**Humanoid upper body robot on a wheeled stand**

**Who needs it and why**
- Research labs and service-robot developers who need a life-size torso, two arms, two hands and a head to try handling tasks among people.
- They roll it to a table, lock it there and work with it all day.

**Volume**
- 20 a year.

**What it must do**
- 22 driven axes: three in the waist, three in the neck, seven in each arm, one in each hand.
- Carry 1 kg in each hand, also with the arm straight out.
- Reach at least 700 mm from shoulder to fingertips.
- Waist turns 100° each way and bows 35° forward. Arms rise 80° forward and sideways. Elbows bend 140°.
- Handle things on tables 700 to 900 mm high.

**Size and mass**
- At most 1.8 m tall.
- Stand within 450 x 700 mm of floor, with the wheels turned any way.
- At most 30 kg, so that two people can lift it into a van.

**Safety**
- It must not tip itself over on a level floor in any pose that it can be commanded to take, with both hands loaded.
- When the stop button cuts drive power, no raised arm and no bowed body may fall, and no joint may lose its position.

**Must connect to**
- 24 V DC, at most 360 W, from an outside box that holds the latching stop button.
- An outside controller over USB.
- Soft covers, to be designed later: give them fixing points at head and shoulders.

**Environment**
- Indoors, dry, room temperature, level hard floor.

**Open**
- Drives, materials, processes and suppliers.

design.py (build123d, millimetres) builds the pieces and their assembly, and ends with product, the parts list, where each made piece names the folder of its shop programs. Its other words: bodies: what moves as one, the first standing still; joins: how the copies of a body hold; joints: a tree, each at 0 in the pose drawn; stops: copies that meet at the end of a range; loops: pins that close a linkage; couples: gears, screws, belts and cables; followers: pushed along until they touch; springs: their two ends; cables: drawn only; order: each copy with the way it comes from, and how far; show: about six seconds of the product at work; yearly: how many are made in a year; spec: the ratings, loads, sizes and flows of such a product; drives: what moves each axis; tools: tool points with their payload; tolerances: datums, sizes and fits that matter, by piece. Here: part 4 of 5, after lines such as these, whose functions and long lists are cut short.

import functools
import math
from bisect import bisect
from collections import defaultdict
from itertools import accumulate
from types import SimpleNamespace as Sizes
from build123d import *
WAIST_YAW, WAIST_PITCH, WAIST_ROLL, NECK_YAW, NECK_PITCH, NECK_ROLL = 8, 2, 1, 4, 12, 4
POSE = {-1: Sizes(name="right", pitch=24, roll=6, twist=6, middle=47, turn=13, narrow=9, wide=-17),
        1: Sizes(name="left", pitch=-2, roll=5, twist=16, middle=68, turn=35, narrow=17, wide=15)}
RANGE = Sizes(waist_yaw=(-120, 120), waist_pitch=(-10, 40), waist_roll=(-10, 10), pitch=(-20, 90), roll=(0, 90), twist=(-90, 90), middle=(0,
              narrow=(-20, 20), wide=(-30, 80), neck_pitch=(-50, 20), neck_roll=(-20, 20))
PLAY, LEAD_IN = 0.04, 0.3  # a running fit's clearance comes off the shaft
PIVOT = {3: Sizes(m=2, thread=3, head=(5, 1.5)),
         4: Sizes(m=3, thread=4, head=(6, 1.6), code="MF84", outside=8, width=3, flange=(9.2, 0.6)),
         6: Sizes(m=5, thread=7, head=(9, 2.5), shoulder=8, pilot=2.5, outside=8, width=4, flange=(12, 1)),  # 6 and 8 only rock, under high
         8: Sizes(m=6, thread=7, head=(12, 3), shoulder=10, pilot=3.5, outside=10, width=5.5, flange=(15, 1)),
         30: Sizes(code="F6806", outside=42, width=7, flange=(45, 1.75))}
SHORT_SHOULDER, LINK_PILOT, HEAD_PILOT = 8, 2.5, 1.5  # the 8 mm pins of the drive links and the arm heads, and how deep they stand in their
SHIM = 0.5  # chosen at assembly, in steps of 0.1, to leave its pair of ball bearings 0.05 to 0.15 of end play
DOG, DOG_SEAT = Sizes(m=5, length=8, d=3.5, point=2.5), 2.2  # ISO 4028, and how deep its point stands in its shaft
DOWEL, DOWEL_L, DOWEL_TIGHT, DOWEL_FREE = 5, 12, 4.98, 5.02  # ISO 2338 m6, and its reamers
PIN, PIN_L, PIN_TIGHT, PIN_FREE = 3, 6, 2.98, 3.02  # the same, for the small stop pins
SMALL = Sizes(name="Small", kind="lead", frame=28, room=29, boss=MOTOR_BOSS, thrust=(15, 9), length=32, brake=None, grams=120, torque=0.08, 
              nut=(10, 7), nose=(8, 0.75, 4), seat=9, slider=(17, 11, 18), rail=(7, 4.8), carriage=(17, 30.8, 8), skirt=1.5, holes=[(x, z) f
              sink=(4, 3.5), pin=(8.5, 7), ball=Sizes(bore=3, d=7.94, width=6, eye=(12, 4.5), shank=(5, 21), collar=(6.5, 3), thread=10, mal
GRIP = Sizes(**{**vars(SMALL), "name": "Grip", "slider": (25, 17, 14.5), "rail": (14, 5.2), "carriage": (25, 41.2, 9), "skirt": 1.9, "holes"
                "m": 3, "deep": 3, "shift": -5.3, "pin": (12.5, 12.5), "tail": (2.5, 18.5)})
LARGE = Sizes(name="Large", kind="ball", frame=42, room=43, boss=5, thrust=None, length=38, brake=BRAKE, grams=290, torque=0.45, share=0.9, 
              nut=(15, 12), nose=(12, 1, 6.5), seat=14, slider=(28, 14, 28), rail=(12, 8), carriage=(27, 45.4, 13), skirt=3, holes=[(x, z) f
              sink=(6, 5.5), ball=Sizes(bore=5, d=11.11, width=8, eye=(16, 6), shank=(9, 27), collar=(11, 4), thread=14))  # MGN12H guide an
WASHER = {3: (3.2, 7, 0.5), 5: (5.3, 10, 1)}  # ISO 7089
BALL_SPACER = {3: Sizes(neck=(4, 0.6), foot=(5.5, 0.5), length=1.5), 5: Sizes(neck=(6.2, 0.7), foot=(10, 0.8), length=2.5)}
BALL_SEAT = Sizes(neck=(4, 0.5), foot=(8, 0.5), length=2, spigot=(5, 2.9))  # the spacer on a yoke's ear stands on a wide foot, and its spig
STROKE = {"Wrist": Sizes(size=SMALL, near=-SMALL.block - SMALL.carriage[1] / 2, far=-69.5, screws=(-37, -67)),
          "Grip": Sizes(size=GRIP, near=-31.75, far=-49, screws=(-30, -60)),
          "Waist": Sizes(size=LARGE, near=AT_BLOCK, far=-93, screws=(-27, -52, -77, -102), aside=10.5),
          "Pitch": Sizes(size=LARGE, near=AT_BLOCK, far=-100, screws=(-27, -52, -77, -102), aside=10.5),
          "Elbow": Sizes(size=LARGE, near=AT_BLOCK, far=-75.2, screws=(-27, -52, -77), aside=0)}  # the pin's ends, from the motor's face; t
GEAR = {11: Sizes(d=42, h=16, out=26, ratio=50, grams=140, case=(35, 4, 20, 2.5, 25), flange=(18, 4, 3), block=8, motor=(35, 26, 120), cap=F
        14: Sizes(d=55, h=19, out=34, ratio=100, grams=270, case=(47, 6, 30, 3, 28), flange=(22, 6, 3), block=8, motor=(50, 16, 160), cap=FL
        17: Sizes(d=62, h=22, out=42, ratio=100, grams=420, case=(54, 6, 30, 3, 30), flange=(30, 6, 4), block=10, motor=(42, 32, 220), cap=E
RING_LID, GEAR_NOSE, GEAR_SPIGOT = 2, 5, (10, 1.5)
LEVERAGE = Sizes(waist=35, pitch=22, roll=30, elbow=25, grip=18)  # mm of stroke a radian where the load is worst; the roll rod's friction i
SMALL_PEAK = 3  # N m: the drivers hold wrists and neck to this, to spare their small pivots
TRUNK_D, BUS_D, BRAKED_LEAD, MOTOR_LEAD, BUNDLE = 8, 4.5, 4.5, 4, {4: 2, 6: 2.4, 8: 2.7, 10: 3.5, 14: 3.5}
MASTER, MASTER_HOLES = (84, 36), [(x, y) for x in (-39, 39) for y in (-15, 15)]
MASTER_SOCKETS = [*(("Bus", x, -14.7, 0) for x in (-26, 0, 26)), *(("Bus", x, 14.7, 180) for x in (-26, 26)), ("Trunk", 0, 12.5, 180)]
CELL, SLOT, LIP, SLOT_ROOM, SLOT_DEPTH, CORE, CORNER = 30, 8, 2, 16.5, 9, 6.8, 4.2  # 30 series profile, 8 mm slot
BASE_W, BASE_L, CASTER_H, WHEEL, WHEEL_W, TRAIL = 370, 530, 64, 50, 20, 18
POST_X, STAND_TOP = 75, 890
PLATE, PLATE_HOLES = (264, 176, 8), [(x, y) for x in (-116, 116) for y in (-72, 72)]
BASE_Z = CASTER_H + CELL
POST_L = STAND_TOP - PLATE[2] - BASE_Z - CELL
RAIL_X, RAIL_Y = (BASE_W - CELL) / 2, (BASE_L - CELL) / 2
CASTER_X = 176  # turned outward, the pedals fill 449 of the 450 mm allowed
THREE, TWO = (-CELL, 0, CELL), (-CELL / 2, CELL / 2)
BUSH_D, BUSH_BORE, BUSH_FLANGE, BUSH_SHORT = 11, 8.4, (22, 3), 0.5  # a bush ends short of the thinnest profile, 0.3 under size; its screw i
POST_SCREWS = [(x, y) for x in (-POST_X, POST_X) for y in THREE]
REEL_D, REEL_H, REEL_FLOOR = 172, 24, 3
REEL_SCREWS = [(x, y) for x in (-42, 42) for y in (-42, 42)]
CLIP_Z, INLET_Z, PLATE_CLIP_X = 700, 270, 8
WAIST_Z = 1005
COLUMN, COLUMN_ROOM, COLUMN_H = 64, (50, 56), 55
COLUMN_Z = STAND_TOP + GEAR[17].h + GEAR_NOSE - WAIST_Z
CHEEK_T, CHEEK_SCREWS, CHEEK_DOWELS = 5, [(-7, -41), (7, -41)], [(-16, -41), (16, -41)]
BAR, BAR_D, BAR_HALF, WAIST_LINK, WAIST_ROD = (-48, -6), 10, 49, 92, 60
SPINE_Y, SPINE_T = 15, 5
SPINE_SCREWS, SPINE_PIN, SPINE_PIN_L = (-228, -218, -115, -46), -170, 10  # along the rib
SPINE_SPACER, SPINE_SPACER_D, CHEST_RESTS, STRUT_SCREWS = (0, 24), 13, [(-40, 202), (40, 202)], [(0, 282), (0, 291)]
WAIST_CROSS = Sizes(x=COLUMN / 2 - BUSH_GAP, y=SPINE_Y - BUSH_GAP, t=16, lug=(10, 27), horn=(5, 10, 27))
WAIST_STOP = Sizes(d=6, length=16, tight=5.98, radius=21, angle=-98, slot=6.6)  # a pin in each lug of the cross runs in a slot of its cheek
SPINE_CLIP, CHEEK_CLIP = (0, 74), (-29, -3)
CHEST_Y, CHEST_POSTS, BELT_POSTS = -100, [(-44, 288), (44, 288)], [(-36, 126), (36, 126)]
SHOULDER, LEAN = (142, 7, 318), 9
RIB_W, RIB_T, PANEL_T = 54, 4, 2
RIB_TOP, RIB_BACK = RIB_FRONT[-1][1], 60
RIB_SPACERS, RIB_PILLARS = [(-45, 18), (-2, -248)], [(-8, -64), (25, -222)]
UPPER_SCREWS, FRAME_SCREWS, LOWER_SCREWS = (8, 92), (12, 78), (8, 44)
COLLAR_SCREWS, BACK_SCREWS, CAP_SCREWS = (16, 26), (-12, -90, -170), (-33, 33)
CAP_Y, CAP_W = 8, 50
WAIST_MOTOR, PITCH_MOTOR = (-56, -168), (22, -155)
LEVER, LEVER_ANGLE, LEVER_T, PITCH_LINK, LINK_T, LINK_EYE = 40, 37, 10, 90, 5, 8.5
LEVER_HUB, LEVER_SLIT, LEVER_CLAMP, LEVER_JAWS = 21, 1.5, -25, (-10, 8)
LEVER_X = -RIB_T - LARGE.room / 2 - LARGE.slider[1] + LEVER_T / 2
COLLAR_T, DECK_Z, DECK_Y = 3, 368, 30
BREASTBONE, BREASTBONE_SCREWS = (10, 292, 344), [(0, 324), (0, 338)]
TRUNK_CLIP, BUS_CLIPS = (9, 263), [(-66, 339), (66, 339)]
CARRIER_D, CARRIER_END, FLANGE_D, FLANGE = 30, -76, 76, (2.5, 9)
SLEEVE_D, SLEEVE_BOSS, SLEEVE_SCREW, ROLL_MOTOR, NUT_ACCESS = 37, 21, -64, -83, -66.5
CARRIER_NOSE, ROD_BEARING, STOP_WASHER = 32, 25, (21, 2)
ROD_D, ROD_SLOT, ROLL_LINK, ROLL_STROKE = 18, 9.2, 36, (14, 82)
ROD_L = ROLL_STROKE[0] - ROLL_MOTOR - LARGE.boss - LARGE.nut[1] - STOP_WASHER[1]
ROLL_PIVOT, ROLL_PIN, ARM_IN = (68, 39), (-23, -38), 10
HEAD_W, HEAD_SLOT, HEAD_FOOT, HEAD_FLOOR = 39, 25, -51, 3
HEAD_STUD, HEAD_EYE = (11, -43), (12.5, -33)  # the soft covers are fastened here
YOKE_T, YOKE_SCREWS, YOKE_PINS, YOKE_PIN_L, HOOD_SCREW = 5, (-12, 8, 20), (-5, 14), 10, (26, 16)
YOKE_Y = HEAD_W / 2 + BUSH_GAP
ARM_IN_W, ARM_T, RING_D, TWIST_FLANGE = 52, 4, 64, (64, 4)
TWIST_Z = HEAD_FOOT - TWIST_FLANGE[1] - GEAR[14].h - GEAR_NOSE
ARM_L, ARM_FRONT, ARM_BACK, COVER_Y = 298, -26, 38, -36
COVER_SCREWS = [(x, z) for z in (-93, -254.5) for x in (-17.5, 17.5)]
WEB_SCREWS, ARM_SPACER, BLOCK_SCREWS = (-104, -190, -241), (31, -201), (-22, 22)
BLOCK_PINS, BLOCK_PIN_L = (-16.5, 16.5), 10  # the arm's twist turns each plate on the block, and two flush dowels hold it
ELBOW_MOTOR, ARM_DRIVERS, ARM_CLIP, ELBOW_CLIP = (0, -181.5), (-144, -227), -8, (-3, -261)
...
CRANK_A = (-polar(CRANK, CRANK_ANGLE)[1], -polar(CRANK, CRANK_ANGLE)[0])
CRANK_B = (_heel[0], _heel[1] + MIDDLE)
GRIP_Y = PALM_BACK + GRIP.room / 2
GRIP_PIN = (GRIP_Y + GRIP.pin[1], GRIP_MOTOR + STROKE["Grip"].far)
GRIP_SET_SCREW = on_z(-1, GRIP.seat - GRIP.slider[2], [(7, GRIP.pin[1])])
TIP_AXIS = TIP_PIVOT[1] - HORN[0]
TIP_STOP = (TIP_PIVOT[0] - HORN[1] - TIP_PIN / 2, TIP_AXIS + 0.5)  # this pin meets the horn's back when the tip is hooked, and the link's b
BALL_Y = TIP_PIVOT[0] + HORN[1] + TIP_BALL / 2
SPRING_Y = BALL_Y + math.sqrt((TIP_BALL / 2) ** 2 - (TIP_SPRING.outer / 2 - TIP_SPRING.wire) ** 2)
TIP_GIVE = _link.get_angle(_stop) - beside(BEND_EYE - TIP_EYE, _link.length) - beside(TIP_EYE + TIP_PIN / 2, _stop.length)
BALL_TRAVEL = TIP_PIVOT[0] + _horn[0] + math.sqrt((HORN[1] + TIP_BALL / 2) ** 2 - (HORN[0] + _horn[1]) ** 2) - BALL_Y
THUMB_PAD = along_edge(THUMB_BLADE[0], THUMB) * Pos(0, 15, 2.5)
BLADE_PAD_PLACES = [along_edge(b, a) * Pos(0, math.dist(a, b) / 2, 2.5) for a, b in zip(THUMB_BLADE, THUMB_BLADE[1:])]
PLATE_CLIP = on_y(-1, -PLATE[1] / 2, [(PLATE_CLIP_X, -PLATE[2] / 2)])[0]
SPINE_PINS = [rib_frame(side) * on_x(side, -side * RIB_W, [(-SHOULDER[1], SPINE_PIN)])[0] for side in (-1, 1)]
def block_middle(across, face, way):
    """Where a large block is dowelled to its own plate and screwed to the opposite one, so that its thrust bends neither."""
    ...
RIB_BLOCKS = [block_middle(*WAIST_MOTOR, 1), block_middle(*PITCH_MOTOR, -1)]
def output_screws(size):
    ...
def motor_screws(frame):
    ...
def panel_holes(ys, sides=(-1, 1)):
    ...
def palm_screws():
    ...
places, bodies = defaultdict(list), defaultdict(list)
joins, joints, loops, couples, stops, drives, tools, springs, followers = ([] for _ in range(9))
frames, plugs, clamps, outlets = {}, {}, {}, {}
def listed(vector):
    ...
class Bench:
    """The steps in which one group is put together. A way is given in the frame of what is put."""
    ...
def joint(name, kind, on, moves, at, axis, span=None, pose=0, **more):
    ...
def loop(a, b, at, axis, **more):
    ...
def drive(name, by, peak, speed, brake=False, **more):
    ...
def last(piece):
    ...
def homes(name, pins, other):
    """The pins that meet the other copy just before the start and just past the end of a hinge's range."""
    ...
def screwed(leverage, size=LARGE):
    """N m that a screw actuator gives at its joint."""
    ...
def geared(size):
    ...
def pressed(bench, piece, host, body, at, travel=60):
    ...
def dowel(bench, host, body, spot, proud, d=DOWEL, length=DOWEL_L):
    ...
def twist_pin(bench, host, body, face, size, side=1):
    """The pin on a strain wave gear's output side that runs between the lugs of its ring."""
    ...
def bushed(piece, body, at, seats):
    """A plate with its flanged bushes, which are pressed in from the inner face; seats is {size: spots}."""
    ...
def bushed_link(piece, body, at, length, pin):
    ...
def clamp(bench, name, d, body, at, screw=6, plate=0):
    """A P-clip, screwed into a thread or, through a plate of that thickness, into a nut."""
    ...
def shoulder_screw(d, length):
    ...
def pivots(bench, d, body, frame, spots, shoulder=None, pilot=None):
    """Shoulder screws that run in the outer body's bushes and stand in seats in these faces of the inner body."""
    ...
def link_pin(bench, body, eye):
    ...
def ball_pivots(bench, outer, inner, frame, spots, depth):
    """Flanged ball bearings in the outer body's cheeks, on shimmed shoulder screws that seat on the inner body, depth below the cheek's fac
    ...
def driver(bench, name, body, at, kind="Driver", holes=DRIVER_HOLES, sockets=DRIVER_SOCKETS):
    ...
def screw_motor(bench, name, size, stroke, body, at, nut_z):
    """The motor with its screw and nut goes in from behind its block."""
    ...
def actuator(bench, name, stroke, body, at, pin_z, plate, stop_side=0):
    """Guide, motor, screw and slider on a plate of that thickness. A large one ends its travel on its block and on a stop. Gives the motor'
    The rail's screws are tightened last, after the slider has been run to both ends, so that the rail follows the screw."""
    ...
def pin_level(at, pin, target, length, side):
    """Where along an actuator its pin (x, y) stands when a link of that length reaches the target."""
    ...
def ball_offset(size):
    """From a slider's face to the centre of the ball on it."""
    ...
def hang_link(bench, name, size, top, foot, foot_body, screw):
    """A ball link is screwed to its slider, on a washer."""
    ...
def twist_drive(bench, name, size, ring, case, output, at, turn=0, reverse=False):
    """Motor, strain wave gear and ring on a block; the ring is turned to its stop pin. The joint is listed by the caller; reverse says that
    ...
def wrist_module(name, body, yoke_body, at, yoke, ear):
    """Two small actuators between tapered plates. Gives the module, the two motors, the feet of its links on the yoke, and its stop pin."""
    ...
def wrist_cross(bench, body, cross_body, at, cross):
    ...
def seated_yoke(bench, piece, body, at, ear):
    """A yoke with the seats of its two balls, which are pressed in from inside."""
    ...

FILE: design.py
def wrist_yoke(bench, name, piece, cross_body, yoke_body, yoke, feet, span):
    """The yoke's pivots, stop pins and links; name is the joint that the pins end."""
    ball_pivots(bench, yoke_body, cross_body, yoke, both_x(FORK_X + FORK_T, [(0, 0)]), FORK_T + 0.4)
    pins = [dowel(bench, last(piece), yoke_body, yoke * spot, 0, PIN, PIN_L) for spot in both_x(FORK_X + FORK_T, wide_stops(span))]
    homes(name, pins[:2], last("Wrist cross"))
    for foot in feet:
        outside, inside = foot * Pos(0, 0, SMALL.ball.width / 2 + BALL_SEAT.length + FORK_T), foot * Pos(0, 0, -SMALL.ball.width / 2 - BALL_SPACER[3].length)
        bench.put("Washer M3", yoke_body, outside, travel=20)
        bench.screws("Button screw M3x16", yoke_body, outside, [Pos(0, 0, WASHER[3][2])])
        bench.put("Ball spacer 3", yoke_body, inside, -Z, 5)
        bench.put("Nut M3", yoke_body, inside * Rot(180, 0, 0), travel=5)


def bolted(bench, bush, screw, spots):
    bench.screws(bush, "stand", Location(), spots, 70)
    bench.screws(screw, "stand", Location(), lifted(spots, BUSH_FLANGE[1]), 90)


def stand():
    bench = Bench("stand")
    lying = Location(Plane((0, 0, BASE_Z), x_dir=Y, z_dir=X))
    bench.put("Cross member", "stand", lying)
    for side in (-1, 1):
        bench.put("Side rail", "stand", Location(Plane((side * RAIL_X, 0, BASE_Z), x_dir=X, z_dir=-Y)), X * side)
        bolted(bench, "Rail bush", "Button screw M8x50", on_x(side, side * BASE_W / 2, [(y, BASE_Z + z) for y in THREE for z in TWO]))
    for side in (-1, 1):
        bench.put("End rail", "stand", Pos(0, side * RAIL_Y, 0) * lying, X * side)
        bolted(bench, "Rail bush", "Button screw M8x50", on_y(side, side * BASE_L / 2, [(x, BASE_Z + z) for x in (-RAIL_X, RAIL_X) for z in TWO]))
    for k, (x, y, swivel) in enumerate(((-1, -1, 0), (1, -1, -20), (-1, 1, 50), (1, 1, 170)), 1):
        at = Pos(x * CASTER_X, y * RAIL_Y, CASTER_H)
        fork_at = at * Rot(0, 0, swivel)
        axle = fork_at * on_x(1, 0, [(TRAIL, WHEEL / 2 - CASTER_H)])[0]
        bench.put("Slot nut M8", "stand", at * Rot(180, 0, 0), X * x, 40)
        bench.unit([("Caster stem", "stand", at), ("Caster fork", f"caster {k}", fork_at), ("Caster wheel", f"wheel {k}", axle)], at, -Z, 20)
        joint(f"swivel {k}", "hinge", "stand", f"caster {k}", at * Pos(0, 0, -6), Z)
        joint(f"wheel {k}", "hinge", f"caster {k}", f"wheel {k}", axle, Z)
    for side in (-1, 1):
        bench.put("Post", "stand", Pos(side * POST_X, 0, BASE_Z + CELL + POST_L / 2))
    bolted(bench, "Post bush", "Cap screw M8x80", on_z(-1, CASTER_H, POST_SCREWS))
    inlet, clip = on_x(-1, POST_X - CELL / 2, [(CELL, INLET_Z), (-CELL, CLIP_Z)])
    for piece, at, turn, t, screw in (("Supply inlet", inlet, 180, 3, 10), ("Cable clip", clip, 0, 1.5, 8)):
        bench.put("Slot nut M4", "stand", at * Rot(0, 0, 90), -X, STAND_TOP - at.position.Z)
        bench.put(piece, "stand", at * Rot(0, 0, turn), travel=30)
        bench.screws(f"Button screw M4x{screw}", "stand", at, [Pos(0, 0, t)], 20)
    plugs["inlet"] = [("stand", inlet * Rot(0, 0, 180) * on_y(1, 52, [(0, 13)])[0])]
    top = Pos(0, 0, STAND_TOP)
    stop = twist_pin(bench, bench.put("Stand plate", "stand", top), "stand", top, 17)
    bench.screws("Countersunk screw M8x30", "stand", top, on_z(1, 0, POST_SCREWS))
    clamp(bench, "stand", TRUNK_D, "stand", top * PLATE_CLIP * Rot(0, 0, 45), 8)
    bench.put("Waist reel", "stand", top)
    bench.screws("Button screw M4x10", "stand", top, on_z(1, REEL_FLOOR, REEL_SCREWS))
    return bench, stop


def column(at, cross_at):
    bench, gear = Bench("column"), at * Pos(0, 0, COLUMN_Z) * Rot(0, 180, 0)
    housing = bench.put("Waist column", "column", gear)
    for spot in both_x(COLUMN / 2, CHEEK_DOWELS):
        dowel(bench, housing, "column", at * spot, CHEEK_T)
    joint("waist yaw", "hinge", "stand", "column", gear, -Z, RANGE.waist_yaw, WAIST_YAW)
    drive("waist yaw", twist_drive(bench, "waist yaw", 17, "Waist ring", "column", "stand", gear), geared(17), 60)
    places["Gear output 17"][-1] = gear * Rot(0, 0, WAIST_YAW)
    driver(bench, "waist yaw", "column", at * COLUMN_DRIVER)
    for side in (-1, 1):
        cheek = at * Pos(side * (COLUMN + CHEEK_T) / 2, 0, 0)
        group = bushed("Waist cheek", "column", cheek, {8: on_x(-side, -side * CHEEK_T / 2, [(0, 0)])})
        if side > 0:
            clamp(group, "cheek", BUS_D, "column", cheek * on_x(-1, -CHEEK_T / 2, [CHEEK_CLIP])[0] * Rot(0, 0, 180))
        bench.add(group, at, X * side)
        bench.screws("Button screw M4x12", "column", at, on_x(side, side * (COLUMN / 2 + CHEEK_T), CHEEK_SCREWS))
    cross, s = bench.put("Waist cross", "waist cross", cross_at), WAIST_STOP
    pivots(bench, 8, "waist cross", cross_at, both_x(WAIST_CROSS.x, [(0, 0)]))
    pins = [dowel(bench, cross, "waist cross", cross_at * spot, s.length - WAIST_CROSS.lug[0], s.d, s.length) for spot in both_x(WAIST_CROSS.x, [polar(s.radius, s.angle)])]
    joint("waist pitch", "hinge", "column", "waist cross", at, X, RANGE.waist_pitch, WAIST_PITCH)
    homes("waist pitch", [pins[0]] * 2, last("Waist cheek"))
    joint("waist roll", "hinge", "waist cross", "torso", cross_at, Y, RANGE.waist_roll, WAIST_ROLL)
    return bench


def shoulder_frame(side, torso):
    """x points outward along the pitch axis, z up the rib box; it turns with the arm."""
    return torso * rib_frame(side) * Rot(-POSE[side].pitch, 0, 0) * Rot(0, 0, 90 - 90 * side)


def inner_rib(side, torso):
    bench, rib = Bench(POSE[side].name + " rib box"), torso * rib_frame(side)
    middle = rib * Pos(-side * RIB_W / 2, 0, 0)
    bench.put("Inner rib", "torso", rib * Pos(-side * RIB_MIDDLES[1], 0, 0))
    for piece, at, ends in [*(("Rib bar", at, BAR_ENDS) for at in BAR_PLACES), ("Rib tray", TRAY_PLACE, TRAY_ENDS)]:
        bench.put(piece, "torso", middle * at, X * side)
        bench.screws("Button screw M3x10", "torso", middle * at, on_x(-side, -side * RIB_W / 2, ends))
    for spot in on_x(side, 0, RIB_SPACERS):
        bench.put("Rib spacer", "torso", middle * spot)
        bench.screws("Button screw M3x10", "torso", middle * spot, on_z(-1, -RIB_W / 2, [(0, 0)]))
    for spot in on_x(side, 0, RIB_PILLARS):
        bench.put("Rib pillar", "torso", middle * spot)
    driver(bench, f"waist {POSE[side].name}", "torso", middle * TRAY_PLACE * TRAY_DRIVER)
    spot = rib * on_x(-side, -side * RIB_W, [(0, 0)])[0]
    bench.unit([("Outer ring 30", "torso", spot), ("Inner ring 30", POSE[side].name + " shoulder", spot)], spot, Z, 30)
    return bench


def outer_rib(side, torso):
    name, rib = POSE[side].name, torso * rib_frame(side)
    bench, shoulder, inward = Bench(name + " outer rib"), name + " shoulder", -side * (RIB_T + LARGE.room / 2)
    bench.put(f"{name.title()} outer rib", "torso", rib * Pos(-side * RIB_MIDDLES[0], 0, 0))
    spot = rib * on_x(side, 0, [(0, 0)])[0]
    bench.unit([("Outer ring 30", "torso", spot), ("Inner ring 30", shoulder, spot)], spot, Z, 30)
    axis, pin = rib * Pos(inward, *WAIST_MOTOR) * Rot(0, 0, 90 * side), (0, LARGE.slider[1] + ball_offset(LARGE))
    foot = frames["column"] * on_x(side, side * (BAR_HALF + BALL_SPACER[5].length + LARGE.ball.width / 2), [BAR])[0]
    waist, there = actuator(bench, "waist " + name, "Waist", "torso", axis, pin_level(axis, pin, foot.position, WAIST_LINK, 1), RIB_T, -side)
    top = there * on_y(1, pin[1], [(0, 0)])[0]
    hang_link(bench, "waist " + name, LARGE, top, foot, "column", 16)
    axis, pin = rib * Pos(inward, *PITCH_MOTOR) * Rot(0, 0, 90 * side) * Rot(0, 180, 0), (0, LARGE.slider[1] + 0.25 + LINK_T / 2)
    lever = rib * Pos(side * LEVER_X, 0, 0) * Rot(-POSE[side].pitch, 0, 0)
    end = lever * on_x(-side, -side * (LEVER_T / 2 + 0.25 + LINK_T / 2), [polar(LEVER, LEVER_ANGLE)])[0]
    by, there = actuator(bench, name + " pitch", "Pitch", "torso", axis, pin_level(axis, pin, end.position, PITCH_LINK, 1), RIB_T, side)
    start = there * on_y(1, pin[1], [(0, 0)])[0]
    bench.put("Pitch lever", shoulder, lever, X * -side)
    link = aim(start.position, end.position, way_of(start, Z))
    bench.add(bushed_link("Pitch link", name + " pitch link", link, PITCH_LINK, 8), link, X, 60)
    link_pin(bench, name + " pitch slider", start)
    link_pin(bench, shoulder, end)
    joint(name + " shoulder pitch", "hinge", "torso", shoulder, rib, -X, RANGE.pitch, POSE[side].pitch)
    joint(name + " pitch pin", "hinge", name + " pitch slider", name + " pitch link", start, Z)
    loop(name + " pitch link", shoulder, end, Z)
    drive(name + " shoulder pitch", by, screwed(LEVERAGE.pitch), 60, True)
    return bench, waist, foot


def shoulder(bench, side, torso):
    """The carrier with its yoke and roll actuator. Gives the arm head's frame."""
    name, at = POSE[side].name, shoulder_frame(side, torso)
    body, rod_body, group = name + " shoulder", name + " roll slider", Bench(name + " carrier")
    head = at * Pos(ROLL_PIVOT[0], 0, ROLL_PIVOT[1]) * Rot(0, -LEAN - POSE[side].roll, 0)
    axis, pin = at * Location(Plane((0, 0, 0), x_dir=Z, z_dir=X)), point(head, ROLL_PIN[0], 0, ROLL_PIN[1])
    level = pin_level(axis, (0, 0), pin, ROLL_LINK, -1)
    rod, motor = axis * Pos(0, 0, level), axis * Pos(0, 0, ROLL_MOTOR)
    carrier = group.put("Shoulder carrier", body, axis)
    pressed(group, f"Plain bearing {ROD_D}x{ROD_D + 2}x{ROD_BEARING}", carrier, body, axis * Pos(0, 0, CARRIER_NOSE))
    for s in (-1, 1):
        place = at * Pos(0, s * (YOKE_Y + YOKE_T / 2), 0)
        cheek = bushed("Yoke cheek", body, place, {8: on_y(-s, -s * YOKE_T / 2, [ROLL_PIVOT])})
        for spot in on_x(-1, FLANGE[1], [(0, z) for z in YOKE_PINS]):
            dowel(cheek, last("Yoke cheek"), body, place * spot, YOKE_PIN_L / 2, PIN, YOKE_PIN_L)
        group.add(cheek, at, X, 120)
    group.screws("Countersunk screw M3x12", body, at, on_x(-1, FLANGE[0], [(s * (YOKE_Y + YOKE_T / 2), z) for s in (-1, 1) for z in YOKE_SCREWS]), 100)
    bench.add(group, at, X, 120)
    dog = CARRIER_D / 2 - DOG_SEAT + DOG.length
    bench.screws("Dog screw", body, axis, on_x(1, dog, [(0, LEVER_X)]), 30)
    bench.screws("Cap screw M5x16", body, places["Pitch lever"][-1], on_z(1, LEVER_JAWS[1], [(0, LEVER_CLAMP)]), 40)
    joins.append([last("Pitch lever"), carrier, "clamp"])
    bench.put(f"Shim {CARRIER_D}x{CARRIER_D + 3}", body, axis * Pos(0, 0, -RIB_W - PIVOT[30].flange[1] - SHIM), -Z, 40)
    group = Bench(name + " roll motor")
    group.put("Roll sleeve", body, motor)
    by = screw_motor(group, name + " roll", LARGE, "Roll", body, motor * Rot(180, 0, 0), ROLL_MOTOR - level + ROD_L + STOP_WASHER[1])
    group.screws("Cap screw M3x8", body, motor, on_z(1, 5, motor_screws(42)))
    washer = group.put("Stop washer", rod_body, rod * Pos(0, 0, -ROD_L - STOP_WASHER[1]))
    bench.add(group, at, -X, 110)
    bench.screws("Dog screw", body, axis, both_y(dog, [(0, SLEEVE_SCREW)]), 30)
    group, link = Bench(name + " roll rod"), aim(rod.position, pin, way_of(at, Y))
    rod_copy = group.put("Roll rod", rod_body, rod)
    group.put("Roll link", name + " roll link", link)
    pressed(group, f"Dowel pin {DOWEL}x16", rod_copy, rod_body, rod * on_y(1, -8, [(0, 0)])[0])
    bench.add(group, at, X, 160)  # a pin through sleeve and carrier holds the ball nut while the rod is screwed on
    joint(name + " shoulder roll", "hinge", body, name + " arm head", head, -Y, RANGE.roll, POSE[side].roll)
    joint(name + " roll slide", "slide", body, rod_body, rod, -Z, (-ROLL_STROKE[1], -ROLL_STROKE[0]), -level)
    stops.extend({"joint": name + " roll slide", "at": end, "between": pair} for end, pair in zip(joints[-1]["range"], ([washer, carrier], [last("Large ball nut"), by[0]])))
    joint(name + " roll pin", "hinge", rod_body, name + " roll link", rod, Y)
    loop(name + " roll link", name + " arm head", head * Pos(ROLL_PIN[0], 0, ROLL_PIN[1]), Y)
    drive(name + " shoulder roll", by, screwed(LEVERAGE.roll), 60, True)
    return head


def finger_tip(bench, finger, at):
    """The middle link with its sprung tip; at is the hand's frame, moved into the finger's plane."""
    middle, tip, ball = finger + " middle", finger + " tip", finger + " ball"
    shell = bench.put("Finger tip", tip, at)
    coil, centre = (at * on_y(1, y, [(0, TIP_AXIS)])[0] for y in (SPRING_Y, BALL_Y))
    spring, plunger = bench.put("Tip spring", tip, coil, -Z, 40), bench.put("Steel ball", ball, centre, -Z, 20)
    link = bench.put("Finger middle", middle, at, -Y, 20)
    _, stop = (dowel(bench, shell, tip, at * spot, 0, TIP_PIN, TIP_W) for spot in on_x(1, TIP_W / 2, [TIP_PIVOT, TIP_STOP]))
    for piece, place in (("Tip pad", on_y(1, TIP_END[0], [(0, TIP_END[1] - TIP_PAD / 2)])[0]), ("Finger pad", Pos(0, TIP_END[0] - 9, TIP_END[1]))):
        joins.append([bench.put(piece, tip, at * place, travel=10), shell, "glue"])
    joint(tip, "hinge", middle, tip, at * Pos(0, *TIP_PIVOT), -X, (0, math.floor(TIP_GIVE)))
    stops.extend({"joint": tip, "at": end, "between": [stop, link]} for end in joints[-1]["range"])
    joint(ball, "slide", tip, ball, centre, Z, (0, BALL_TRAVEL))
    followers.append({"joint": ball, "between": [plunger, link], "toward": -1})
    springs.append({"copy": spring, "from": [ball, listed(coil.position)], "to": [tip, listed(point(coil, 0, 0, TIP_SPRING.fitted))]})


def hand(name, at):
    bench, body, moving = Bench(name + " hand"), name + " hand", name + " grip slider"
    bench.put("Hand back", body, at)
    by, there = actuator(bench, name + " grip", "Grip", body, at * Pos(0, GRIP_Y, GRIP_MOTOR), STROKE["Grip"].far, BACK_T)
    driver(bench, name + " grip", body, at * HAND_DRIVER)
    bench.put("Hand base", body, at, Y)
    group = Bench(name + " thumb")
    thumb = group.put("Thumb", name + " thumb", at)
    for piece, place in zip(("Thumb pad", "Blade pad", "Nail pad"), (THUMB_PAD, *BLADE_PAD_PLACES)):
        joins.append([group.put(piece, name + " thumb", at * place, travel=20), thumb, "glue"])
    group.put("Thumb link", name + " thumb link", at, -Z, 30)
    dowel(group, thumb, name + " thumb", at * on_x(1, THUMB_PIN_L / 2, [THUMB_CRANK])[0], 0, PIN, THUMB_PIN_L)
    bench.add(group, at, Y, 60)
    bench.put("Grip pin", moving, there * on_x(1, 0, [(GRIP.pin[1], 0)])[0], travel=60)
    bench.screws("Set screw M3x4", moving, there, lifted(GRIP_SET_SCREW, 0.5 - PLAY / 4), 30)
    joint(name + " thumb", "hinge", body, name + " thumb", at * Pos(0, *THUMB), -X)
    joint(name + " thumb pin", "hinge", name + " thumb", name + " thumb link", at * Pos(0, *THUMB_CRANK), X)
    loop(name + " thumb link", moving, at * Pos(0, *GRIP_PIN), X)
    for side, finger in ((-1, name + " finger a"), (1, name + " finger b")):
        group, x = Bench(finger), (PALM_IN + PALM_T) / 2
        root, rocker, middle = finger + " root", finger + " rocker", finger + " middle"
        finger_tip(group, finger, at * Pos(side * x, 0, 0))
        group.put("Finger root", root, at * Pos(side * (x + FINGER_T + FINGER_GAP / 2), 0, 0), X * side)
        group.put("Palm plate", body, at * Pos(side * x, 0, 0), X * -side)
        group.put("Finger rocker", rocker, at * Pos(side * (PALM_IN - ROCKER_T - FINGER_GAP) / 2, 0, 0), X * -side)
        for holder, outer, inner in ((body, KNUCKLE, ROCKER), (middle, BEND, HEEL)):
            group.screws(shoulder_screw(3, FINGER_T + FINGER_GAP), holder, at, on_x(side, side * (x + 1.5 * FINGER_T + FINGER_GAP), [outer]))
            group.screws(shoulder_screw(3, ROCKER_T + FINGER_GAP), holder, at, on_x(-side, side * (PALM_IN / 2 - ROCKER_T - FINGER_GAP), [inner]))
        group.put("Thumb trunnion", body, at * on_x(side, side * PALM_IN / 2, [THUMB])[0], -Z)
        outside = side * (PALM_IN / 2 + PALM_T)
        group.screws("Button screw M2.5x6", body, at, on_x(side, outside, [THUMB]))
        bench.add(group, at, X * side, 60)
        bench.screws("Button screw M2.5x6", body, at, on_x(side, outside, [(y, HAND_Z - HAND_BASE / 2) for y in BASE_SCREWS] + [(PALM_BACK - BACK_T / 2, z) for z in BACK_EDGE_SCREWS]))
        joint(name + " grip" if side < 0 else rocker, "hinge", body, rocker, at * Pos(side * (x - 3), *ROCKER), X, (0, GRIP_CLOSE) if side < 0 else None)
        joint(root, "hinge", body, root, at * Pos(side * (x + 3), *KNUCKLE), X)
        joint(middle, "hinge", root, middle, at * Pos(side * (x + 3), *BEND), X)
        loop(rocker, middle, at * Pos(side * (x - 3), *HEEL), X)
        loop(rocker, moving, at * Pos(side * (x - 3), *GRIP_PIN), X, type="slot", along=listed(way_of(at, (Vector(0, *GRIP_PIN) - Vector(0, *ROCKER)).normalized())))
    bench.put("Palm cover", body, at, Vector(0, 1, 0.25).normalized())
    bench.screws("Cap screw M2x6", body, at, lifted(palm_screws(), -PALM_SINK))
    clamp(bench, name + " palm", BUS_D, body, at * on_x(1, PALM_IN / 2 + PALM_T, [PALM_CLIP])[0] * Rot(0, 0, 90))
    bench.put("Hand cover", body, at, -Y, 30)
    bench.screws("Button screw M2.5x8", body, at, on_y(-1, PALM_BACK - BACK_T - 4, HAND_COVER_SCREWS), 30)
    group = Bench(name + " yoke")
    seated_yoke(group, "Wrist yoke", body, at, WRIST_EAR)
    bench.add(group, at, Z, 60)
    bench.screws("Button screw M3x8", body, at, on_z(1, FORK_Z, HAND_SCREWS))
    drive(name + " grip", by, screwed(LEVERAGE.grip, GRIP), 90)
    tools.append({"on": thumb.replace("Thumb", "Palm cover"), "at": listed(point(at, 0, 45, -120)), "payload_kg": 1})
    return bench

def arm(side, head):
    pose, name = POSE[side], POSE[side].name
    upper, middle, fore, wrist = (f"{name} {link}" for link in ("upper arm", "elbow link", "forearm", "wrist"))
    flange = head * Pos(-ARM_IN, 0, 0)
    up = flange * Rot(0, 0, 90 - 90 * side + side * pose.twist)
    mid = up * Pos(0, 0, -ARM_L) * Rot(-pose.middle, 0, 0)
    crank = point(mid.inverse() * up, 0, CRANK_A[0], CRANK_A[1] - ARM_L)
    heel = meet((crank.Y, crank.Z), COUPLER, (0, -MIDDLE), CRANK, 1)
    low = mid * Pos(0, 0, -MIDDLE) * Rot(math.degrees(math.atan2(heel[1] + MIDDLE, heel[0]) - math.atan2(CRANK_B[1], CRANK_B[0])), 0, 0)
    module = low * Pos(0, 0, -FORE_L) * Rot(0, 0, side * (90 + pose.turn))
    cross_at = module * Rot(0, pose.narrow, 0)
    palm = cross_at * Rot(pose.wide, 0, 0)
    frames.update({upper: up, middle: mid, fore: low, wrist: module, name + " hand": palm, name + " arm head": head})
    outside, web, coupler_pivot = ARM_IN_W / 2 + ARM_T, ARM_FRONT + 0.5, (CRANK_A[0], CRANK_A[1] - ARM_L)

    def plate(piece, body, frame, s, pivot, crank):
        return bushed(piece, body, frame * Pos(s * (outside - ARM_T / 2), 0, 0), {8: on_x(-s, -s * ARM_T / 2, [pivot]), 6: on_x(-s, -s * ARM_T / 2, [crank])})

    def hinge(frame, s, pivot, crank):
        pivots(bench, 8, middle, frame, on_x(s, s * ELBOW_HALF, [pivot]))
        pivots(bench, 6, name + " coupler", frame, on_x(s, s * ELBOW_HALF, [crank]))

    bench, gear = Bench(name + " arm"), up * Pos(0, 0, TWIST_Z)
    host = bench.put("Arm block", upper, gear)
    for spot in both_x(ARM_IN_W / 2, [(y, -GEAR[14].block / 2) for y in BLOCK_PINS]):
        dowel(bench, host, upper, gear * spot, ARM_T, PIN, BLOCK_PIN_L)
    joint(name + " arm twist", "hinge", name + " arm head", upper, gear, Z, RANGE.twist, side * pose.twist)
    drive(name + " arm twist", twist_drive(bench, name + " arm twist", 14, "Arm ring", upper, name + " arm head", gear, reverse=True), geared(14), 90, True)
    places["Gear output 14"][-1] = flange * Pos(0, 0, TWIST_Z)
    group, disc = Bench(name + " twist flange"), flange * Pos(0, 0, HEAD_FOOT - TWIST_FLANGE[1]) * Rot(0, 0, 90 - 90 * side)
    homes(name + " arm twist", [twist_pin(group, group.put("Twist flange", name + " arm head", disc), name + " arm head", disc * Rot(0, 180, 0), 14)] * 2, last("Arm ring"))
    bench.add(group, head, Z, 60)
    group = Bench(name + " arm head")
    host = group.put("Arm head", name + " arm head", head)
    for spot in both_y(HEAD_SLOT / 2 + LINK_T, [ROLL_PIN]):
        pressed(group, f"Plain bearing 6x8x{LINK_T}", host, name + " arm head", head * spot)
    group.screws("Button screw M3x6", name + " arm head", head, both_y(HEAD_W / 2, [HEAD_STUD]), 20)
    bench.add(group, head, Z, 60)
    bench.screws("Button screw M3x12", name + " arm head", flange, on_z(1, HEAD_FOOT + HEAD_FLOOR, output_screws(14)), 80)

    group = Bench(name + " elbow drive")
    group.add(plate("Arm drive plate", upper, up, -1, (0, -ARM_L), coupler_pivot))
    axis = up * Pos(LARGE.room / 2 - ARM_IN_W / 2, *ELBOW_MOTOR) * Rot(0, 0, -90)
    lug = mid * on_x(1, ELBOW_X, [ELBOW_LUG])[0]
    offset = point(axis.inverse(), lug.position).Y
    by, there = actuator(group, name + " elbow", "Elbow", upper, axis, pin_level(axis, (0, offset), lug.position, ELBOW_LINK, 1), ARM_T, 1)
    start = there * on_y(1, offset, [(0, 0)])[0]
    bench.add(group, up, -X, 80)
    block_screws = [(y, TWIST_Z - GEAR[14].block / 2) for y in BLOCK_SCREWS]
    bench.screws("Button screw M4x10", upper, up, on_x(-1, -outside, block_screws))
    links = Bench(name + " elbow links")  # the axles are pressed into both cheeks, and the frame that they make holds the rest captive
    cheek = links.put("Elbow cheek", middle, mid * Pos(-(AXLE_L + ARM_T) / 2, 0, 0))
    axles = [pressed(links, "Elbow axle", cheek, middle, mid * spot) for spot in on_x(1, 0, [(0, 0), (0, -MIDDLE)])]
    links.put("Lug pin", middle, lug * Pos(0, 0, -ELBOW_X))
    links.add(bushed_link("Elbow link", name + " elbow rod", aim(start.position, lug.position, way_of(start, Z)), ELBOW_LINK, LUG_PIN), lug, Z, 40)
    links.put("Link collar", middle, lug * Pos(0, 0, LINK_T / 2 + 0.25))
    coupler = aim(point(up, 0, *coupler_pivot), point(low, 0, *CRANK_B), way_of(up, X))
    links.put("Elbow coupler", name + " coupler", coupler, X)
    cheek = links.put("Elbow cheek", middle, mid * Pos((AXLE_L + ARM_T) / 2, 0, 0), X)
    joins.extend([axle, cheek, "press"] for axle in axles)
    bench.add(links, up, X, 80)
    hinge(up, -1, (0, -ARM_L), coupler_pivot)
    link_pin(bench, name + " elbow slider", start)
    web_screws = [(web + ARM_T / 2, z) for z in WEB_SCREWS]
    bench.put("Arm web", upper, up, -Y)
    bench.screws("Button screw M2.5x8", upper, up, on_x(-1, -outside, web_screws))
    bench.put("Arm spacer", upper, up * on_x(1, 0, [ARM_SPACER])[0])
    bench.screws("Button screw M4x10", upper, up, on_x(-1, -outside, [ARM_SPACER]))
    group = plate("Arm side plate", upper, up, 1, (0, -ARM_L), coupler_pivot)
    clamp(group, name + " elbow", BUS_D, upper, up * on_x(-1, ARM_IN_W / 2, [ELBOW_CLIP])[0] * Rot(0, 0, 180))
    bench.add(group, up, X, 80)
    bench.screws("Button screw M4x10", upper, up, on_x(1, outside, [*block_screws, ARM_SPACER, block_middle(*ELBOW_MOTOR, 1)]))
    bench.screws("Button screw M2.5x8", upper, up, on_x(1, outside, web_screws))
    hinge(up, 1, (0, -ARM_L), coupler_pivot)
    clamp(bench, name + " arm", BUS_D, upper, up * Pos(0, 0, TWIST_Z) * ARM_CLIP_PLACE, 8)
    for motor, spot in zip(("arm twist", "elbow"), WEB_DRIVERS):
        driver(bench, f"{name} {motor}", upper, up * spot)
    for piece, screws in (("Upper arm cover", COVER_SCREWS[:2]), ("Lower arm cover", COVER_SCREWS[2:])):
        bench.put(piece, upper, up, -Y, 30)
        bench.screws("Button screw M2.5x12", upper, up, on_y(-1, COVER_Y + 2, screws))
    if side > 0:
        bench.put("Elbow guard", name + " coupler", coupler, Y, 30)
        bench.screws("Button screw M2.5x8", name + " coupler", coupler, on_y(1, COUPLER_T / 2 + 3, [(0, z) for z in GUARD_SCREWS]), 30)
    joint(name + " elbow", "hinge", upper, middle, mid, -X, RANGE.middle, pose.middle)
    joint(name + " elbow lower pivot", "hinge", middle, fore, low, -X)
    joint(name + " coupler pivot", "hinge", upper, name + " coupler", coupler, X)
    joint(name + " elbow pin", "hinge", name + " elbow slider", name + " elbow rod", start, Z)
    loop(name + " coupler", fore, low * Pos(0, *CRANK_B), X)
    loop(name + " elbow rod", middle, lug, Z)
    drive(name + " elbow", by, screwed(LEVERAGE.elbow), 45, True)

    group, gear = Bench(name + " forearm"), low * Pos(0, 0, FORE_TWIST) * Rot(0, 180, 0)
    group.put("Forearm block", fore, gear)
    joint(name + " forearm twist", "hinge", fore, wrist, gear, Z, RANGE.twist, -side * pose.turn)
    drive(name + " forearm twist", twist_drive(group, name + " forearm twist", 11, "Forearm ring", fore, wrist, gear, -90 * side), geared(11), 120, True)
    places["Gear output 11"][-1] = module * Pos(0, 0, FORE_L + FORE_TWIST) * Rot(0, 180, 0)
    reel = gear * Rot(0, 0, 90 - 90 * side)
    group.put("Forearm reel", fore, reel, travel=40)
    group.screws("Button screw M2.5x8", fore, reel, on_z(1, 2.5, ARM_REEL_SCREWS))
    cap, top = Bench(name + " forearm cap"), FORE_L + FORE_TWIST - GEAR[11].h - GEAR_NOSE
    homes(name + " forearm twist", [twist_pin(cap, cap.put("Forearm cap", wrist, module), wrist, module * Pos(0, 0, top), 11)] * 2, last("Forearm ring"))
    clamp(cap, name + " cap", BUS_D, wrist, module * on_x(-1, -26, [CAP_CLIP])[0] * Rot(0, 0, -90))
    group.add(cap, module, -Z, 60)
    group.screws("Cap screw M3x10", wrist, module, on_z(-1, top - 5, output_screws(11)))
    group.put("Forearm web", fore, low, Y)
    group.put("Arm spacer", fore, low * on_x(1, 0, [FORE_SPACER])[0])
    for s in (-1, 1):
        group.add(plate("Forearm plate", fore, low, s, (0, 0), CRANK_B), low, X * s, 80)
    group.screws("Button screw M3x10", fore, low, both_x(outside, [(y, FORE_TWIST + GEAR[11].block / 2) for y in (-19, 19)]))
    group.screws("Button screw M4x10", fore, low, both_x(outside, [FORE_SPACER]))
    group.screws("Button screw M2.5x8", fore, low, both_x(outside, [(FORE_HALF - ARM_T / 2 - 1, z) for z in FORE_WEB_SCREWS]))
    driver(group, name + " forearm twist", fore, low * FORE_DRIVER)
    clamp(group, name + " web", BUS_D, fore, low * on_y(1, FORE_HALF - 1, [FORE_WEB_CLIP])[0] * Rot(0, 0, 90 - 90 * side))
    clamp(group, name + " forearm", BUS_D, fore, low * on_x(-side, -side * outside, [FORE_CLIP])[0])
    bench.add(group, low, -Z, 80)
    for s in (-1, 1):
        hinge(low, s, (0, 0), CRANK_B)

    # The two swings share their strokes: at either end of the wide one, the narrow one has 10 degrees each way
    joint(name + " wrist narrow", "hinge", wrist, name + " wrist cross", module, Y, RANGE.narrow, pose.narrow)
    joint(name + " wrist wide", "hinge", name + " wrist cross", name + " hand", cross_at, X, RANGE.wide, pose.wide)
    group, by, feet, stop = wrist_module(wrist, wrist, name + " hand", module, palm, WRIST_EAR)
    clamp(group, name + " module", BUS_D, wrist, module * on_y(-1, -SMALL.room / 2 - WRIST_T, [MODULE_CLIP])[0])
    wrist_cross(group, wrist, name + " wrist cross", module, cross_at)
    homes(name + " wrist narrow", [stop] * 2, last("Wrist cross"))
    group.add(hand(name, palm), palm, Vector(0, *polar(1, -10)), 60)
    wrist_yoke(group, name + " wrist wide", "Wrist yoke", name + " wrist cross", name + " hand", palm, feet, RANGE.wide)
    bench.add(group, module, -Z, 40)
    bench.screws("Button screw M3x8", wrist, module, both_y(SMALL.room / 2 + WRIST_T, CAP_HOLES))
    drive(name + " wrist narrow", by[0], SMALL_PEAK, 90, **{"with": name + " wrist wide"})
    drive(name + " wrist wide", by[1], SMALL_PEAK, 90, **{"with": name + " wrist narrow"})
    return bench


def neck(torso):
    bench, gear = Bench("neck"), torso * Pos(0, NECK_Y, NECK_Z)
    yoke = gear * Rot(0, 0, NECK_YAW) * Pos(0, -NECK_OFF, GEAR[11].h + GEAR_NOSE - HAND_Z)
    cross_at = yoke * Rot(-NECK_PITCH, 0, 0)
    head = cross_at * Rot(0, NECK_ROLL, 0)
    frames.update({"head": head, "neck yoke": yoke})
    outside, foot = NECK_IN / 2 + NECK_T, NECK_FOOT - NECK_Z
    bench.put("Neck block", "torso", gear)
    joint("neck yaw", "hinge", "torso", "neck yoke", gear, Z, RANGE.twist, NECK_YAW)
    drive("neck yaw", twist_drive(bench, "neck yaw", 11, "Neck ring", "torso", "neck yoke", gear, 180), geared(11), 90, True)
    places["Gear output 11"][-1] = gear * Rot(0, 0, NECK_YAW)
    bench.put("Neck plate", "torso", gear * Pos(NECK_T / 2 - outside, 0, 0), -X)
    bench.put("Neck deck", "torso", gear, X)
    bench.put("Neck plate", "torso", gear * Pos(outside - NECK_T / 2, 0, 0), X)
    bench.screws("Button screw M3x8", "torso", gear, both_x(outside, [(y, -GEAR[11].block / 2) for y in NECK_SCREWS] + [(y, foot + NECK_DECK / 2) for y in DECK_SCREWS]))
    bench.put("Neck strut", "torso", torso, Y)
    bench.screws("Button screw M3x14", "torso", torso, on_y(1, -SPINE_Y - SPINE_T, [(0, NECK_FOOT + NECK_DECK / 2)]))
    bench.put("Neck front", "torso", gear, -Y)
    bench.screws("Button screw M3x8", "torso", gear, on_y(-1, -NECK_HALF - NECK_T, [(x, -GEAR[11].block / 2) for x in NECK_FRONT_SCREWS]))
    driver(bench, "neck yaw", "torso", gear * NECK_DRIVER)
    clamp(bench, "neck", BUS_D, "torso", gear * on_y(1, NECK_HALF, [(NECK_CLIP, -GEAR[11].block / 2)])[0] * Rot(0, 0, 180))
    group = Bench("neck yoke")
    homes("neck yaw", [twist_pin(group, seated_yoke(group, "Neck yoke", "neck yoke", yoke, NECK_EAR), "neck yoke", yoke * Pos(0, NECK_OFF, HAND_Z) * Rot(0, 180, 0), 11, -1)] * 2, last("Neck ring"))
    bench.add(group, yoke, Z, 60)
    bench.screws("Button screw M3x8", "neck yoke", yoke, on_z(1, FORK_Z, [(x, y + NECK_OFF) for x, y in output_screws(11)]))
    joint("neck pitch", "hinge", "neck yoke", "neck cross", yoke, -X, RANGE.neck_pitch, NECK_PITCH)
    joint("neck roll", "hinge", "neck cross", "head", head, Y, RANGE.neck_roll, NECK_ROLL)
    group, by, feet, stop = wrist_module("head", "head", "neck yoke", head, yoke, NECK_EAR)
    group.put("Head cap", "head", head)
    group.screws("Button screw M3x8", "head", head, both_y(SMALL.room / 2 + WRIST_T, CAP_HOLES))
    top = head * Pos(0, 0, WRIST_TOP + WRIST_CAP)
    group.screws("Cap screw M3x6", "head", top, [Pos(*COVER_STUD, 0)])
    clamp(group, "head", BUS_D, "head", top * Pos(*HEAD_CLIP, 0) * Rot(0, 0, 135), 8)
    wrist_cross(group, "head", "neck cross", head, cross_at)
    homes("neck roll", [stop] * 2, last("Wrist cross"))
    bench.add(group, head, -Y, 60)
    wrist_yoke(bench, "neck pitch", "Neck yoke", "neck cross", "neck yoke", yoke, feet, RANGE.neck_pitch)
    drive("neck pitch", by[0], SMALL_PEAK, 60, **{"with": "neck roll"})
    drive("neck roll", by[1], SMALL_PEAK, 60, **{"with": "neck pitch"})
    return bench


def robot():
    (bench, stop), hips = stand(), Pos(0, 0, WAIST_Z) * Rot(0, 0, WAIST_YAW)
    cross_at = hips * Rot(WAIST_PITCH, 0, 0)
    torso = cross_at * Rot(0, WAIST_ROLL, 0)
    frames.update(stand=Location(), torso=torso, column=hips)
    bench.add(column(hips, cross_at), hips, Z, 60)
    bench.screws("Cap screw M4x14", "stand", Pos(0, 0, STAND_TOP), on_z(-1, -PLATE[2], output_screws(17)))
    homes("waist yaw", [stop] * 2, "Waist ring-1")
    for side in (1, -1):
        spine = torso * Pos(0, side * (SPINE_Y + SPINE_T / 2), 0)
        group = bushed("Spine plate", "torso", spine, {8: on_y(-side, -side * SPINE_T / 2, [(0, 0)])})
        if side < 0:
            for spot in SPINE_PINS:
                dowel(group, last("Spine plate"), "torso", spine * spot, RIB_T, PIN, SPINE_PIN_L)
            clamp(group, "spine", BUS_D, "torso", spine * on_y(-1, -SPINE_T / 2, [SPINE_CLIP])[0])
        bench.add(group, torso, Y * side, 120)
        pivots(bench, 8, "waist cross", torso, on_y(side, side * WAIST_CROSS.y, [(0, 0)]))
        if side > 0:
            homes("waist roll", [bench.put("Spine spacer", "torso", torso * on_y(-1, 0, [SPINE_SPACER])[0])] * 2, "Waist cross-1")
        bench.screws(shoulder_screw(8, PIVOT[8].shoulder), "torso", torso, on_y(side, side * (SPINE_Y + SPINE_T), [SPINE_SPACER]), 30)
    bench.put("Waist bar", "column", hips * on_x(1, 0, [BAR])[0])
    bench.screws("Set screw M3x5", "column", hips, on_y(-1, BAR[0] - BAR_D / 2 - 5, [(s * (COLUMN + CHEEK_T) / 2, BAR[1]) for s in (-1, 1)]))
    motors, heads = [], {}
    for side in (-1, 1):
        rib, box = torso * rib_frame(side), inner_rib(side, torso)
        group, by, foot = outer_rib(side, torso)
        motors.append(by)
        box.add(group, rib, X * side, 80)
        box.screws("Button screw M3x10", "torso", rib, on_x(side, 0, RIB_TIES))
        box.screws("Button screw M4x10", "torso", rib, on_x(-side, -side * RIB_W, RIB_BLOCKS))
        heads[side] = shoulder(box, side, torso)
        inner, outer = (foot * turn * Pos(0, 0, -LARGE.ball.width / 2 - BALL_SPACER[5].length) for turn in (Location(), Rot(180, 0, 0)))
        bench.put("Ball spacer 5", "column", inner, travel=20)
        bench.add(box, rib, X * side, 160)
        bench.screws("Button screw M3x10", "torso", rib, on_x(side, -side * (RIB_W - RIB_T), SPINE_TIES), 65)
        bench.put("Ball spacer 5", "column", outer, -Z, 20)
        bench.screws("Button screw M5x25", "column", outer, [Rot(180, 0, 0)])
    drive("waist pitch", motors[0], 2 * screwed(LEVERAGE.waist), 30, True, **{"with": "waist roll"})
    drive("waist roll", motors[1], 2 * screwed(LEVERAGE.waist), 30, True, **{"with": "waist pitch"})
    front = torso * Pos(0, COLLAR_Y, 0)
    bench.put("Collar", "torso", front, -Y)
    bench.screws("Button screw M2.5x8", "torso", torso, on_y(-1, COLLAR_Y - COLLAR_T, COLLAR_HOLES))
    bench.put("Back plate", "torso", torso, Y)
    bench.screws("Button screw M2.5x8", "torso", torso, on_y(1, BACK_Y + PANEL_T, BACK_HOLES))
    for name, d, spot, turn in zip(("back", "right back", "left back"), (TRUNK_D, BUS_D, BUS_D), on_y(1, BACK_Y + PANEL_T, [TRUNK_CLIP, *BUS_CLIPS]), (180, -90, -90)):
        clamp(bench, name, d, "torso", torso * spot * Rot(0, 0, turn), 8, PANEL_T)
    driver(bench, "master", "torso", torso * MASTER_PLACE, "Master", MASTER_HOLES, MASTER_SOCKETS)
    for motor, spot in zip(("right roll", "right pitch", "left roll", "left pitch"), REAR_DRIVERS):
        driver(bench, motor, "torso", torso * spot)
    bench.add(neck(torso), torso, Z, 80)
    bench.screws("Button screw M3x8", "torso", torso, on_y(-1, COLLAR_Y - COLLAR_T, DECK_FRONT))
    bench.screws("Button screw M3x14", "torso", torso, on_y(-1, NECK_Y + DECK_BACK, STRUT_SCREWS))
    bench.put("Breastbone", "torso", front, -Z, 60)
    bench.screws("Button screw M3x6", "torso", front, on_y(-1, -COLLAR_T, BREASTBONE_SCREWS))
    bench.screws("Chest post", "torso", torso, on_y(-1, -SPINE_Y - SPINE_T, CHEST_RESTS), 100)
    for piece, posts in (("Chest plate", CHEST_POSTS), ("Belt plate", BELT_POSTS)):
        bench.screws("Chest post", "torso", torso, on_y(-1, -SPINE_Y - SPINE_T, posts), 100)
        bench.put(piece, "torso", torso * Pos(0, CHEST_Y, 0), -Y)
        bench.screws("Button screw M3x8", "torso", torso, on_y(-1, CHEST_Y - PANEL_T, posts))
    for side in (-1, 1):
        middle = torso * rib_frame(side) * Pos(-side * RIB_W / 2, 0, 0)
        for piece, edge, holes in (("Upper panel", UPPER_EDGE, panel_holes(UPPER_SCREWS)), ("Lower panel", LOWER_EDGE, panel_holes(LOWER_SCREWS)), ("Window frame", WINDOW_EDGE, panel_holes(FRAME_SCREWS, (side,)))):
            flipped = piece == "Window frame" and side < 0
            bench.put(piece, "torso", middle * edge * (Pos(0, 0, PANEL_T) * Rot(0, 180, 0) if flipped else Location()), -Z if flipped else Z, 40)
            bench.screws("Button screw M2.5x6", "torso", middle * edge, on_z(1, PANEL_T, holes))
        cap = middle * Pos(-side * (RIB_W - RIB_T) / 2, CAP_Y, RIB_TOP)
        bench.put("Rib cap", "torso", cap, travel=40)
        bench.screws("Button screw M2.5x8", "torso", cap, on_z(1, 2.5, [(0, y) for y in CAP_SCREWS]))
    for side in (-1, 1):
        name, at, head = POSE[side].name, shoulder_frame(side, torso), heads[side]
        frames[name + " shoulder"] = at
        bench.add(arm(side, head), head, X, 100)
        pivots(bench, 8, name + " arm head", head, both_y(HEAD_W / 2, [(0, 0)]), SHORT_SHOULDER, HEAD_PILOT)
        pivots(bench, 6, name + " roll link", head, both_y(HEAD_SLOT / 2 - 0.3, [ROLL_PIN]))
        for piece, s in (("Front hood", -1), ("Rear hood", 1)):
            bench.put(piece, name + " shoulder", at, Y * s, 60)
            bench.screws("Button screw M3x8", name + " shoulder", at, on_y(s, s * (YOKE_Y + YOKE_T + 4), [HOOD_SCREW]))
    return bench.steps


order = robot()


def copies(piece, shape):
    return [at * shape for at in places[piece]]


# ================================================================ cables
def via(link, *points):
    return [(link, *p) for p in points]


# The ways between plugs: points in the frame of a link, and the names of P-clips. Each bus that crosses a joint is clipped on both sides of it
WAYS = {
    "trunk": [*via("torso", (0, 102, 360), (0, 109, 339)), "back", *via("torso", (0, 76, 201), (0, 74, 140), (1, 57, 50)), *via("column", (1, 63, -39)), *via("stand", (-34, 63, 915), (-73, 19, 906),
              (-47, -59, 905), (-34, -77, 905), (-1, -92, 903)), "stand", *via("stand", (37, -104, 850), (44, -126, 780), (47, -125, 670), (47, -80, 500), (47, 10, 385))],
    "neck bus": via("torso", (-30, -20, 367), (-41, -53, 350), (-28, -72, 344), (-15, -77, 350)),
    "head bus": [*via("torso", (18, -76, 348), (34, -68, 344), (41, -44, 355), (20, -10, 378), (-7, -11, 395)), "neck", *via("torso", (-17, 3, 460)), *via("head", (-39, 39, 26), (-16, 35, 135),
                 (-8, 13, 140)), "head", *via("head", (-29, -13, 137.5), (-37.5, -17, 131.5), (-40.5, -20.5, 115))],
    "neck motor": via("torso", (-8, -75, 424), (-31, -66, 418), (-32, -52, 393)),
    "roll bus": via("torso", (31, 17, 372), (43, 12, 369), (54, 15, 366), (73, 48, 366), (91, 67, 357), (94, 73, 342), (88, 74, 331)),
    "pitch bus": via("torso", (93, 72.5, 312), (99, 71.5, 310), (104.5, 70.5, 304), (104.5, 70.5, 294), (99, 71.5, 288), (93, 72.5, 286)),
    "right roll phases": [*via("torso", (-11, 71, 313), (-3, 64, 313), (1, 49, 336), (2, 30, 363)), *via("right shoulder", (-139, -6, 33), (-132, -4, 30))],
    "right roll encoder": [*via("torso", (-8, 66, 316), (-1, 61, 329), (-22, 45, 361)), *via("right shoulder", (-120, -7, 34), (-123, 0, 31))],
    "left roll phases": [*via("torso", (8, 68, 324), (13, 40, 346)), *via("left shoulder", (-129, 11, 35), (-129, 1, 32))],
    "left roll encoder": [*via("torso", (12, 66, 315), (3, 61, 322), (8, 42, 349)), *via("left shoulder", (-137, 11, 34), (-133, 8, 33))],
    "pitch motor": via("torso", (11, 76, 271), (33, 79, 215), (71, 74, 166), (83, 65, 132)),
    "tray bus": via("torso", (85.5, 75, 269), (91.5, 77.5, 259), (89.5, 80.5, 248.5), (81.5, 82.5, 241), (63.5, 79.5, 238), (47, 64, 240.5), (81.5, -78, 191.5), (73, -74, 169), (71, -73, 149),
                 (75.5, -76, 140), (83, -81.5, 135.5), (92, -88.5, 138.5)),
    "waist motor": via("torso", (96, -100, 199.5), (97, -95, 205), (97.5, -87.5, 206.5), (97.5, -82.5, 205.5)),
    "column bus": [*via("torso", (75.5, -83.5, 133.5), (72.5, -80.5, 131), (51, -68.5, 128.5), (35, -46.5, 116), (12.5, -27.5, 95.5)), "spine", *via("torso", (4, -26, 57.5), (0.5, -36, 46.5),
                   (3, -44, 39.5)), *via("column", (13, -50, 29.5), (20.5, -48, 23.5), (27.5, -40, 13)), "cheek", *via("column", (26.5, -36.5, -14), (22, -37, -19.5), (14.5, -37.5, -25),
                   (11, -37.5, -29))],
    "column motor": via("column", (9, -39, -98), (33, -41, -95), (15, -28, -24), (3, -7, -24)),
    "right shoulder bus": [*via("torso", (-27, 75, 371.5), (-30, 81, 366), (-34, 83, 360), (-39.5, 82, 354), (-51, 75.5, 347.5)), "back", *via("torso", (-99, 77, 349), (-112, 79, 338),
                           (-128, 78, 270), (-147, 75, 263), (-164, 73, 272), (-175, 72, 301), (-190, 62, 318), (-201, 53, 317)), *via("upper arm", (-10, 34, -34)), "arm",
                           *via("upper arm", (18.5, 17.5, -140.5), (23.5, 0.5, -171.5), (23, -9.5, -180.5), (20.5, -16.5, -183), (13.5, -27, -179.5), (10, -30, -174))],
    "left shoulder bus": [*via("torso", (27, 77, 370), (30.5, 82.5, 362.5), (35.5, 83, 354.5), (45, 78.5, 347)), "back", *via("torso", (96, 78, 342), (139, 74, 248), (156, 74, 248), (180, 67, 314),
                          (190, 53, 316)), *via("upper arm", (2, 38, -41)), "arm", *via("upper arm", (18.5, 17.5, -140.5), (23.5, 0.5, -171.5), (23, -9.5, -180.5), (20.5, -16.5, -183),
                          (13.5, -27, -179.5), (10, -30, -174))],
    "arm motor": via("upper arm", (0, -27, -112.5), (0, -23, -110.5)),
    "elbow bus": via("upper arm", (2.5, -32.5, -187)),
    "elbow motor": via("upper arm", (5.5, -25.5, -261.5), (16.5, -16.5, -258.5), (21.5, -15, -251), (22.5, -14, -235.5), (23.5, -19.5, -185), (22, -19, -169.5), (25.5, -14, -148),
                    (26.5, -10.5, -144.5), (26, -6.5, -141), (23.5, -3, -138.5)),
    "right forearm bus": [*via("upper arm", (-2, -29.5, -191.5), (4.5, -28, -189), (10.5, -25.5, -189.5), (15.5, -21.5, -192.5), (19, -16, -199), (19, -10, -216.5)), "elbow",
                          *via("upper arm", (14.5, -8.5, -284.5), (8.5, -9, -298)), *via("elbow link", (14.5, 14.5, -20), (20.5, 18.5, -30.5)), *via("forearm", (17.5, 5.5, 16), (14.5, 7, 12.5),
                          (-4.5, 28, -4)), "web"],
    "left forearm bus": [*via("upper arm", (-2, -29.5, -191.5), (4.5, -28, -189), (10.5, -25.5, -189.5), (15.5, -21.5, -192.5), (19, -16, -199), (19, -10, -216.5)), "elbow",
                         *via("upper arm", (12, -8, -288)), *via("elbow link", (5, 6, -15), (15, 23, -31)), *via("forearm", (17, 7, 10), (10, 25, -1)), "web"],
    "forearm phases": via("forearm", (5.5, 31, -92.5), (9.5, 26, -94.5), (17, 17, -88), (23, 8.5, -72), (23, 3, -59.5), (22.5, 1, -48.5), (17, 0, -42), (7.5, 0, -42.5)),
    "forearm encoder": via("forearm", (-5.5, 31, -92.5), (-9.5, 26, -94.5), (-17, 17, -88), (-23, 8.5, -72), (-23, 3, -59.5), (-22.5, 1, -48.5), (-17, 0, -42), (-7.5, 0, -42.5)),
    "right wrist bus": [*via("forearm", (15, 34, -26), (26, 33, -22), (40, 25, -29), (42, 21, -34)), "forearm", *via("forearm", (38, -2, -97), (39, 0, -107), (36, 15, -119), (16, 35, -114),
                        (-31, 14, -110), (-29, -18, -110), (-2, -37, -112), (25, -31, -112), (40, -6, -114)), *via("wrist", (-29, 31, 146)), "cap", *via("wrist", (-34, -17.5, 135.5),
                        (-38.5, -22.5, 127.5), (-39.5, -23.5, 116), (-36, -23, 108.5))],
    "left wrist bus": [*via("forearm", (-15, 34, -26), (-26, 33, -22), (-40, 25, -29), (-42, 21, -34)), "forearm", *via("forearm", (-39, 2, -100), (-33, -17, -111), (-17, -35, -111), (32, -8, -110),
                       (27, 19, -111), (3, 37, -112), (-26, 30, -112), (-41, 7, -111), (-33, -24, -115)), *via("wrist", (-25, 29, 149)), "cap", *via("wrist", (-34, -17.5, 135.5),
                       (-38.5, -22.5, 127.5), (-39.5, -23.5, 116), (-36, -23, 108.5))],
    "module bus": via("wrist", (-35, -26, 114), (-37, -31, 104), (-24, -38, 91), (23, -39, 95), (37, -32, 81), (35, -27, 72)),
    "module a phases": via("wrist", (-37, -23, 88), (-43, -10, 113)),
    "module a encoder": via("wrist", (-39, -22, 83), (-45, -2, 109)),
    "module b phases": via("wrist", (35, -21, 110), (44, -8, 118)),
    "module b encoder": via("wrist", (37, -22, 119), (45, -6, 127)),
    "hand bus": [*via("wrist", (33, -22, 80), (37, -21, 73.5), (38, -20.5, 68)), "module", *via("wrist", (58.5, 6.5, -14)), *via("hand", (45.5, 24.5, -28), (35.5, 20, -33)), "palm",
                 *via("hand", (28, -19, -27), (18, -26, -15), (9, -26, -12), (-3, -23, -16))],
    "grip phases": via("hand", (12.5, -17.5, -87), (17, -12, -82.5), (20, -2, -54), (18, 0.5, -37)),
    "grip encoder": via("hand", (8.5, -21.5, -86), (12.5, -20, -88), (19, -11, -84.5), (17.5, -4.5, -74.5), (20.5, 2.5, -46.5), (19, 5, -38.5), (16, 6, -35.5)),
}
BLACK_LEAD, GREY_LEAD, ORANGE_LEAD, YELLOW_LEAD, BROWN_LEAD = "black rubber", "#6f7277 rubber", "#d9772a plastic", "#d8b13a plastic", "#7a4a2a plastic"
cables = []
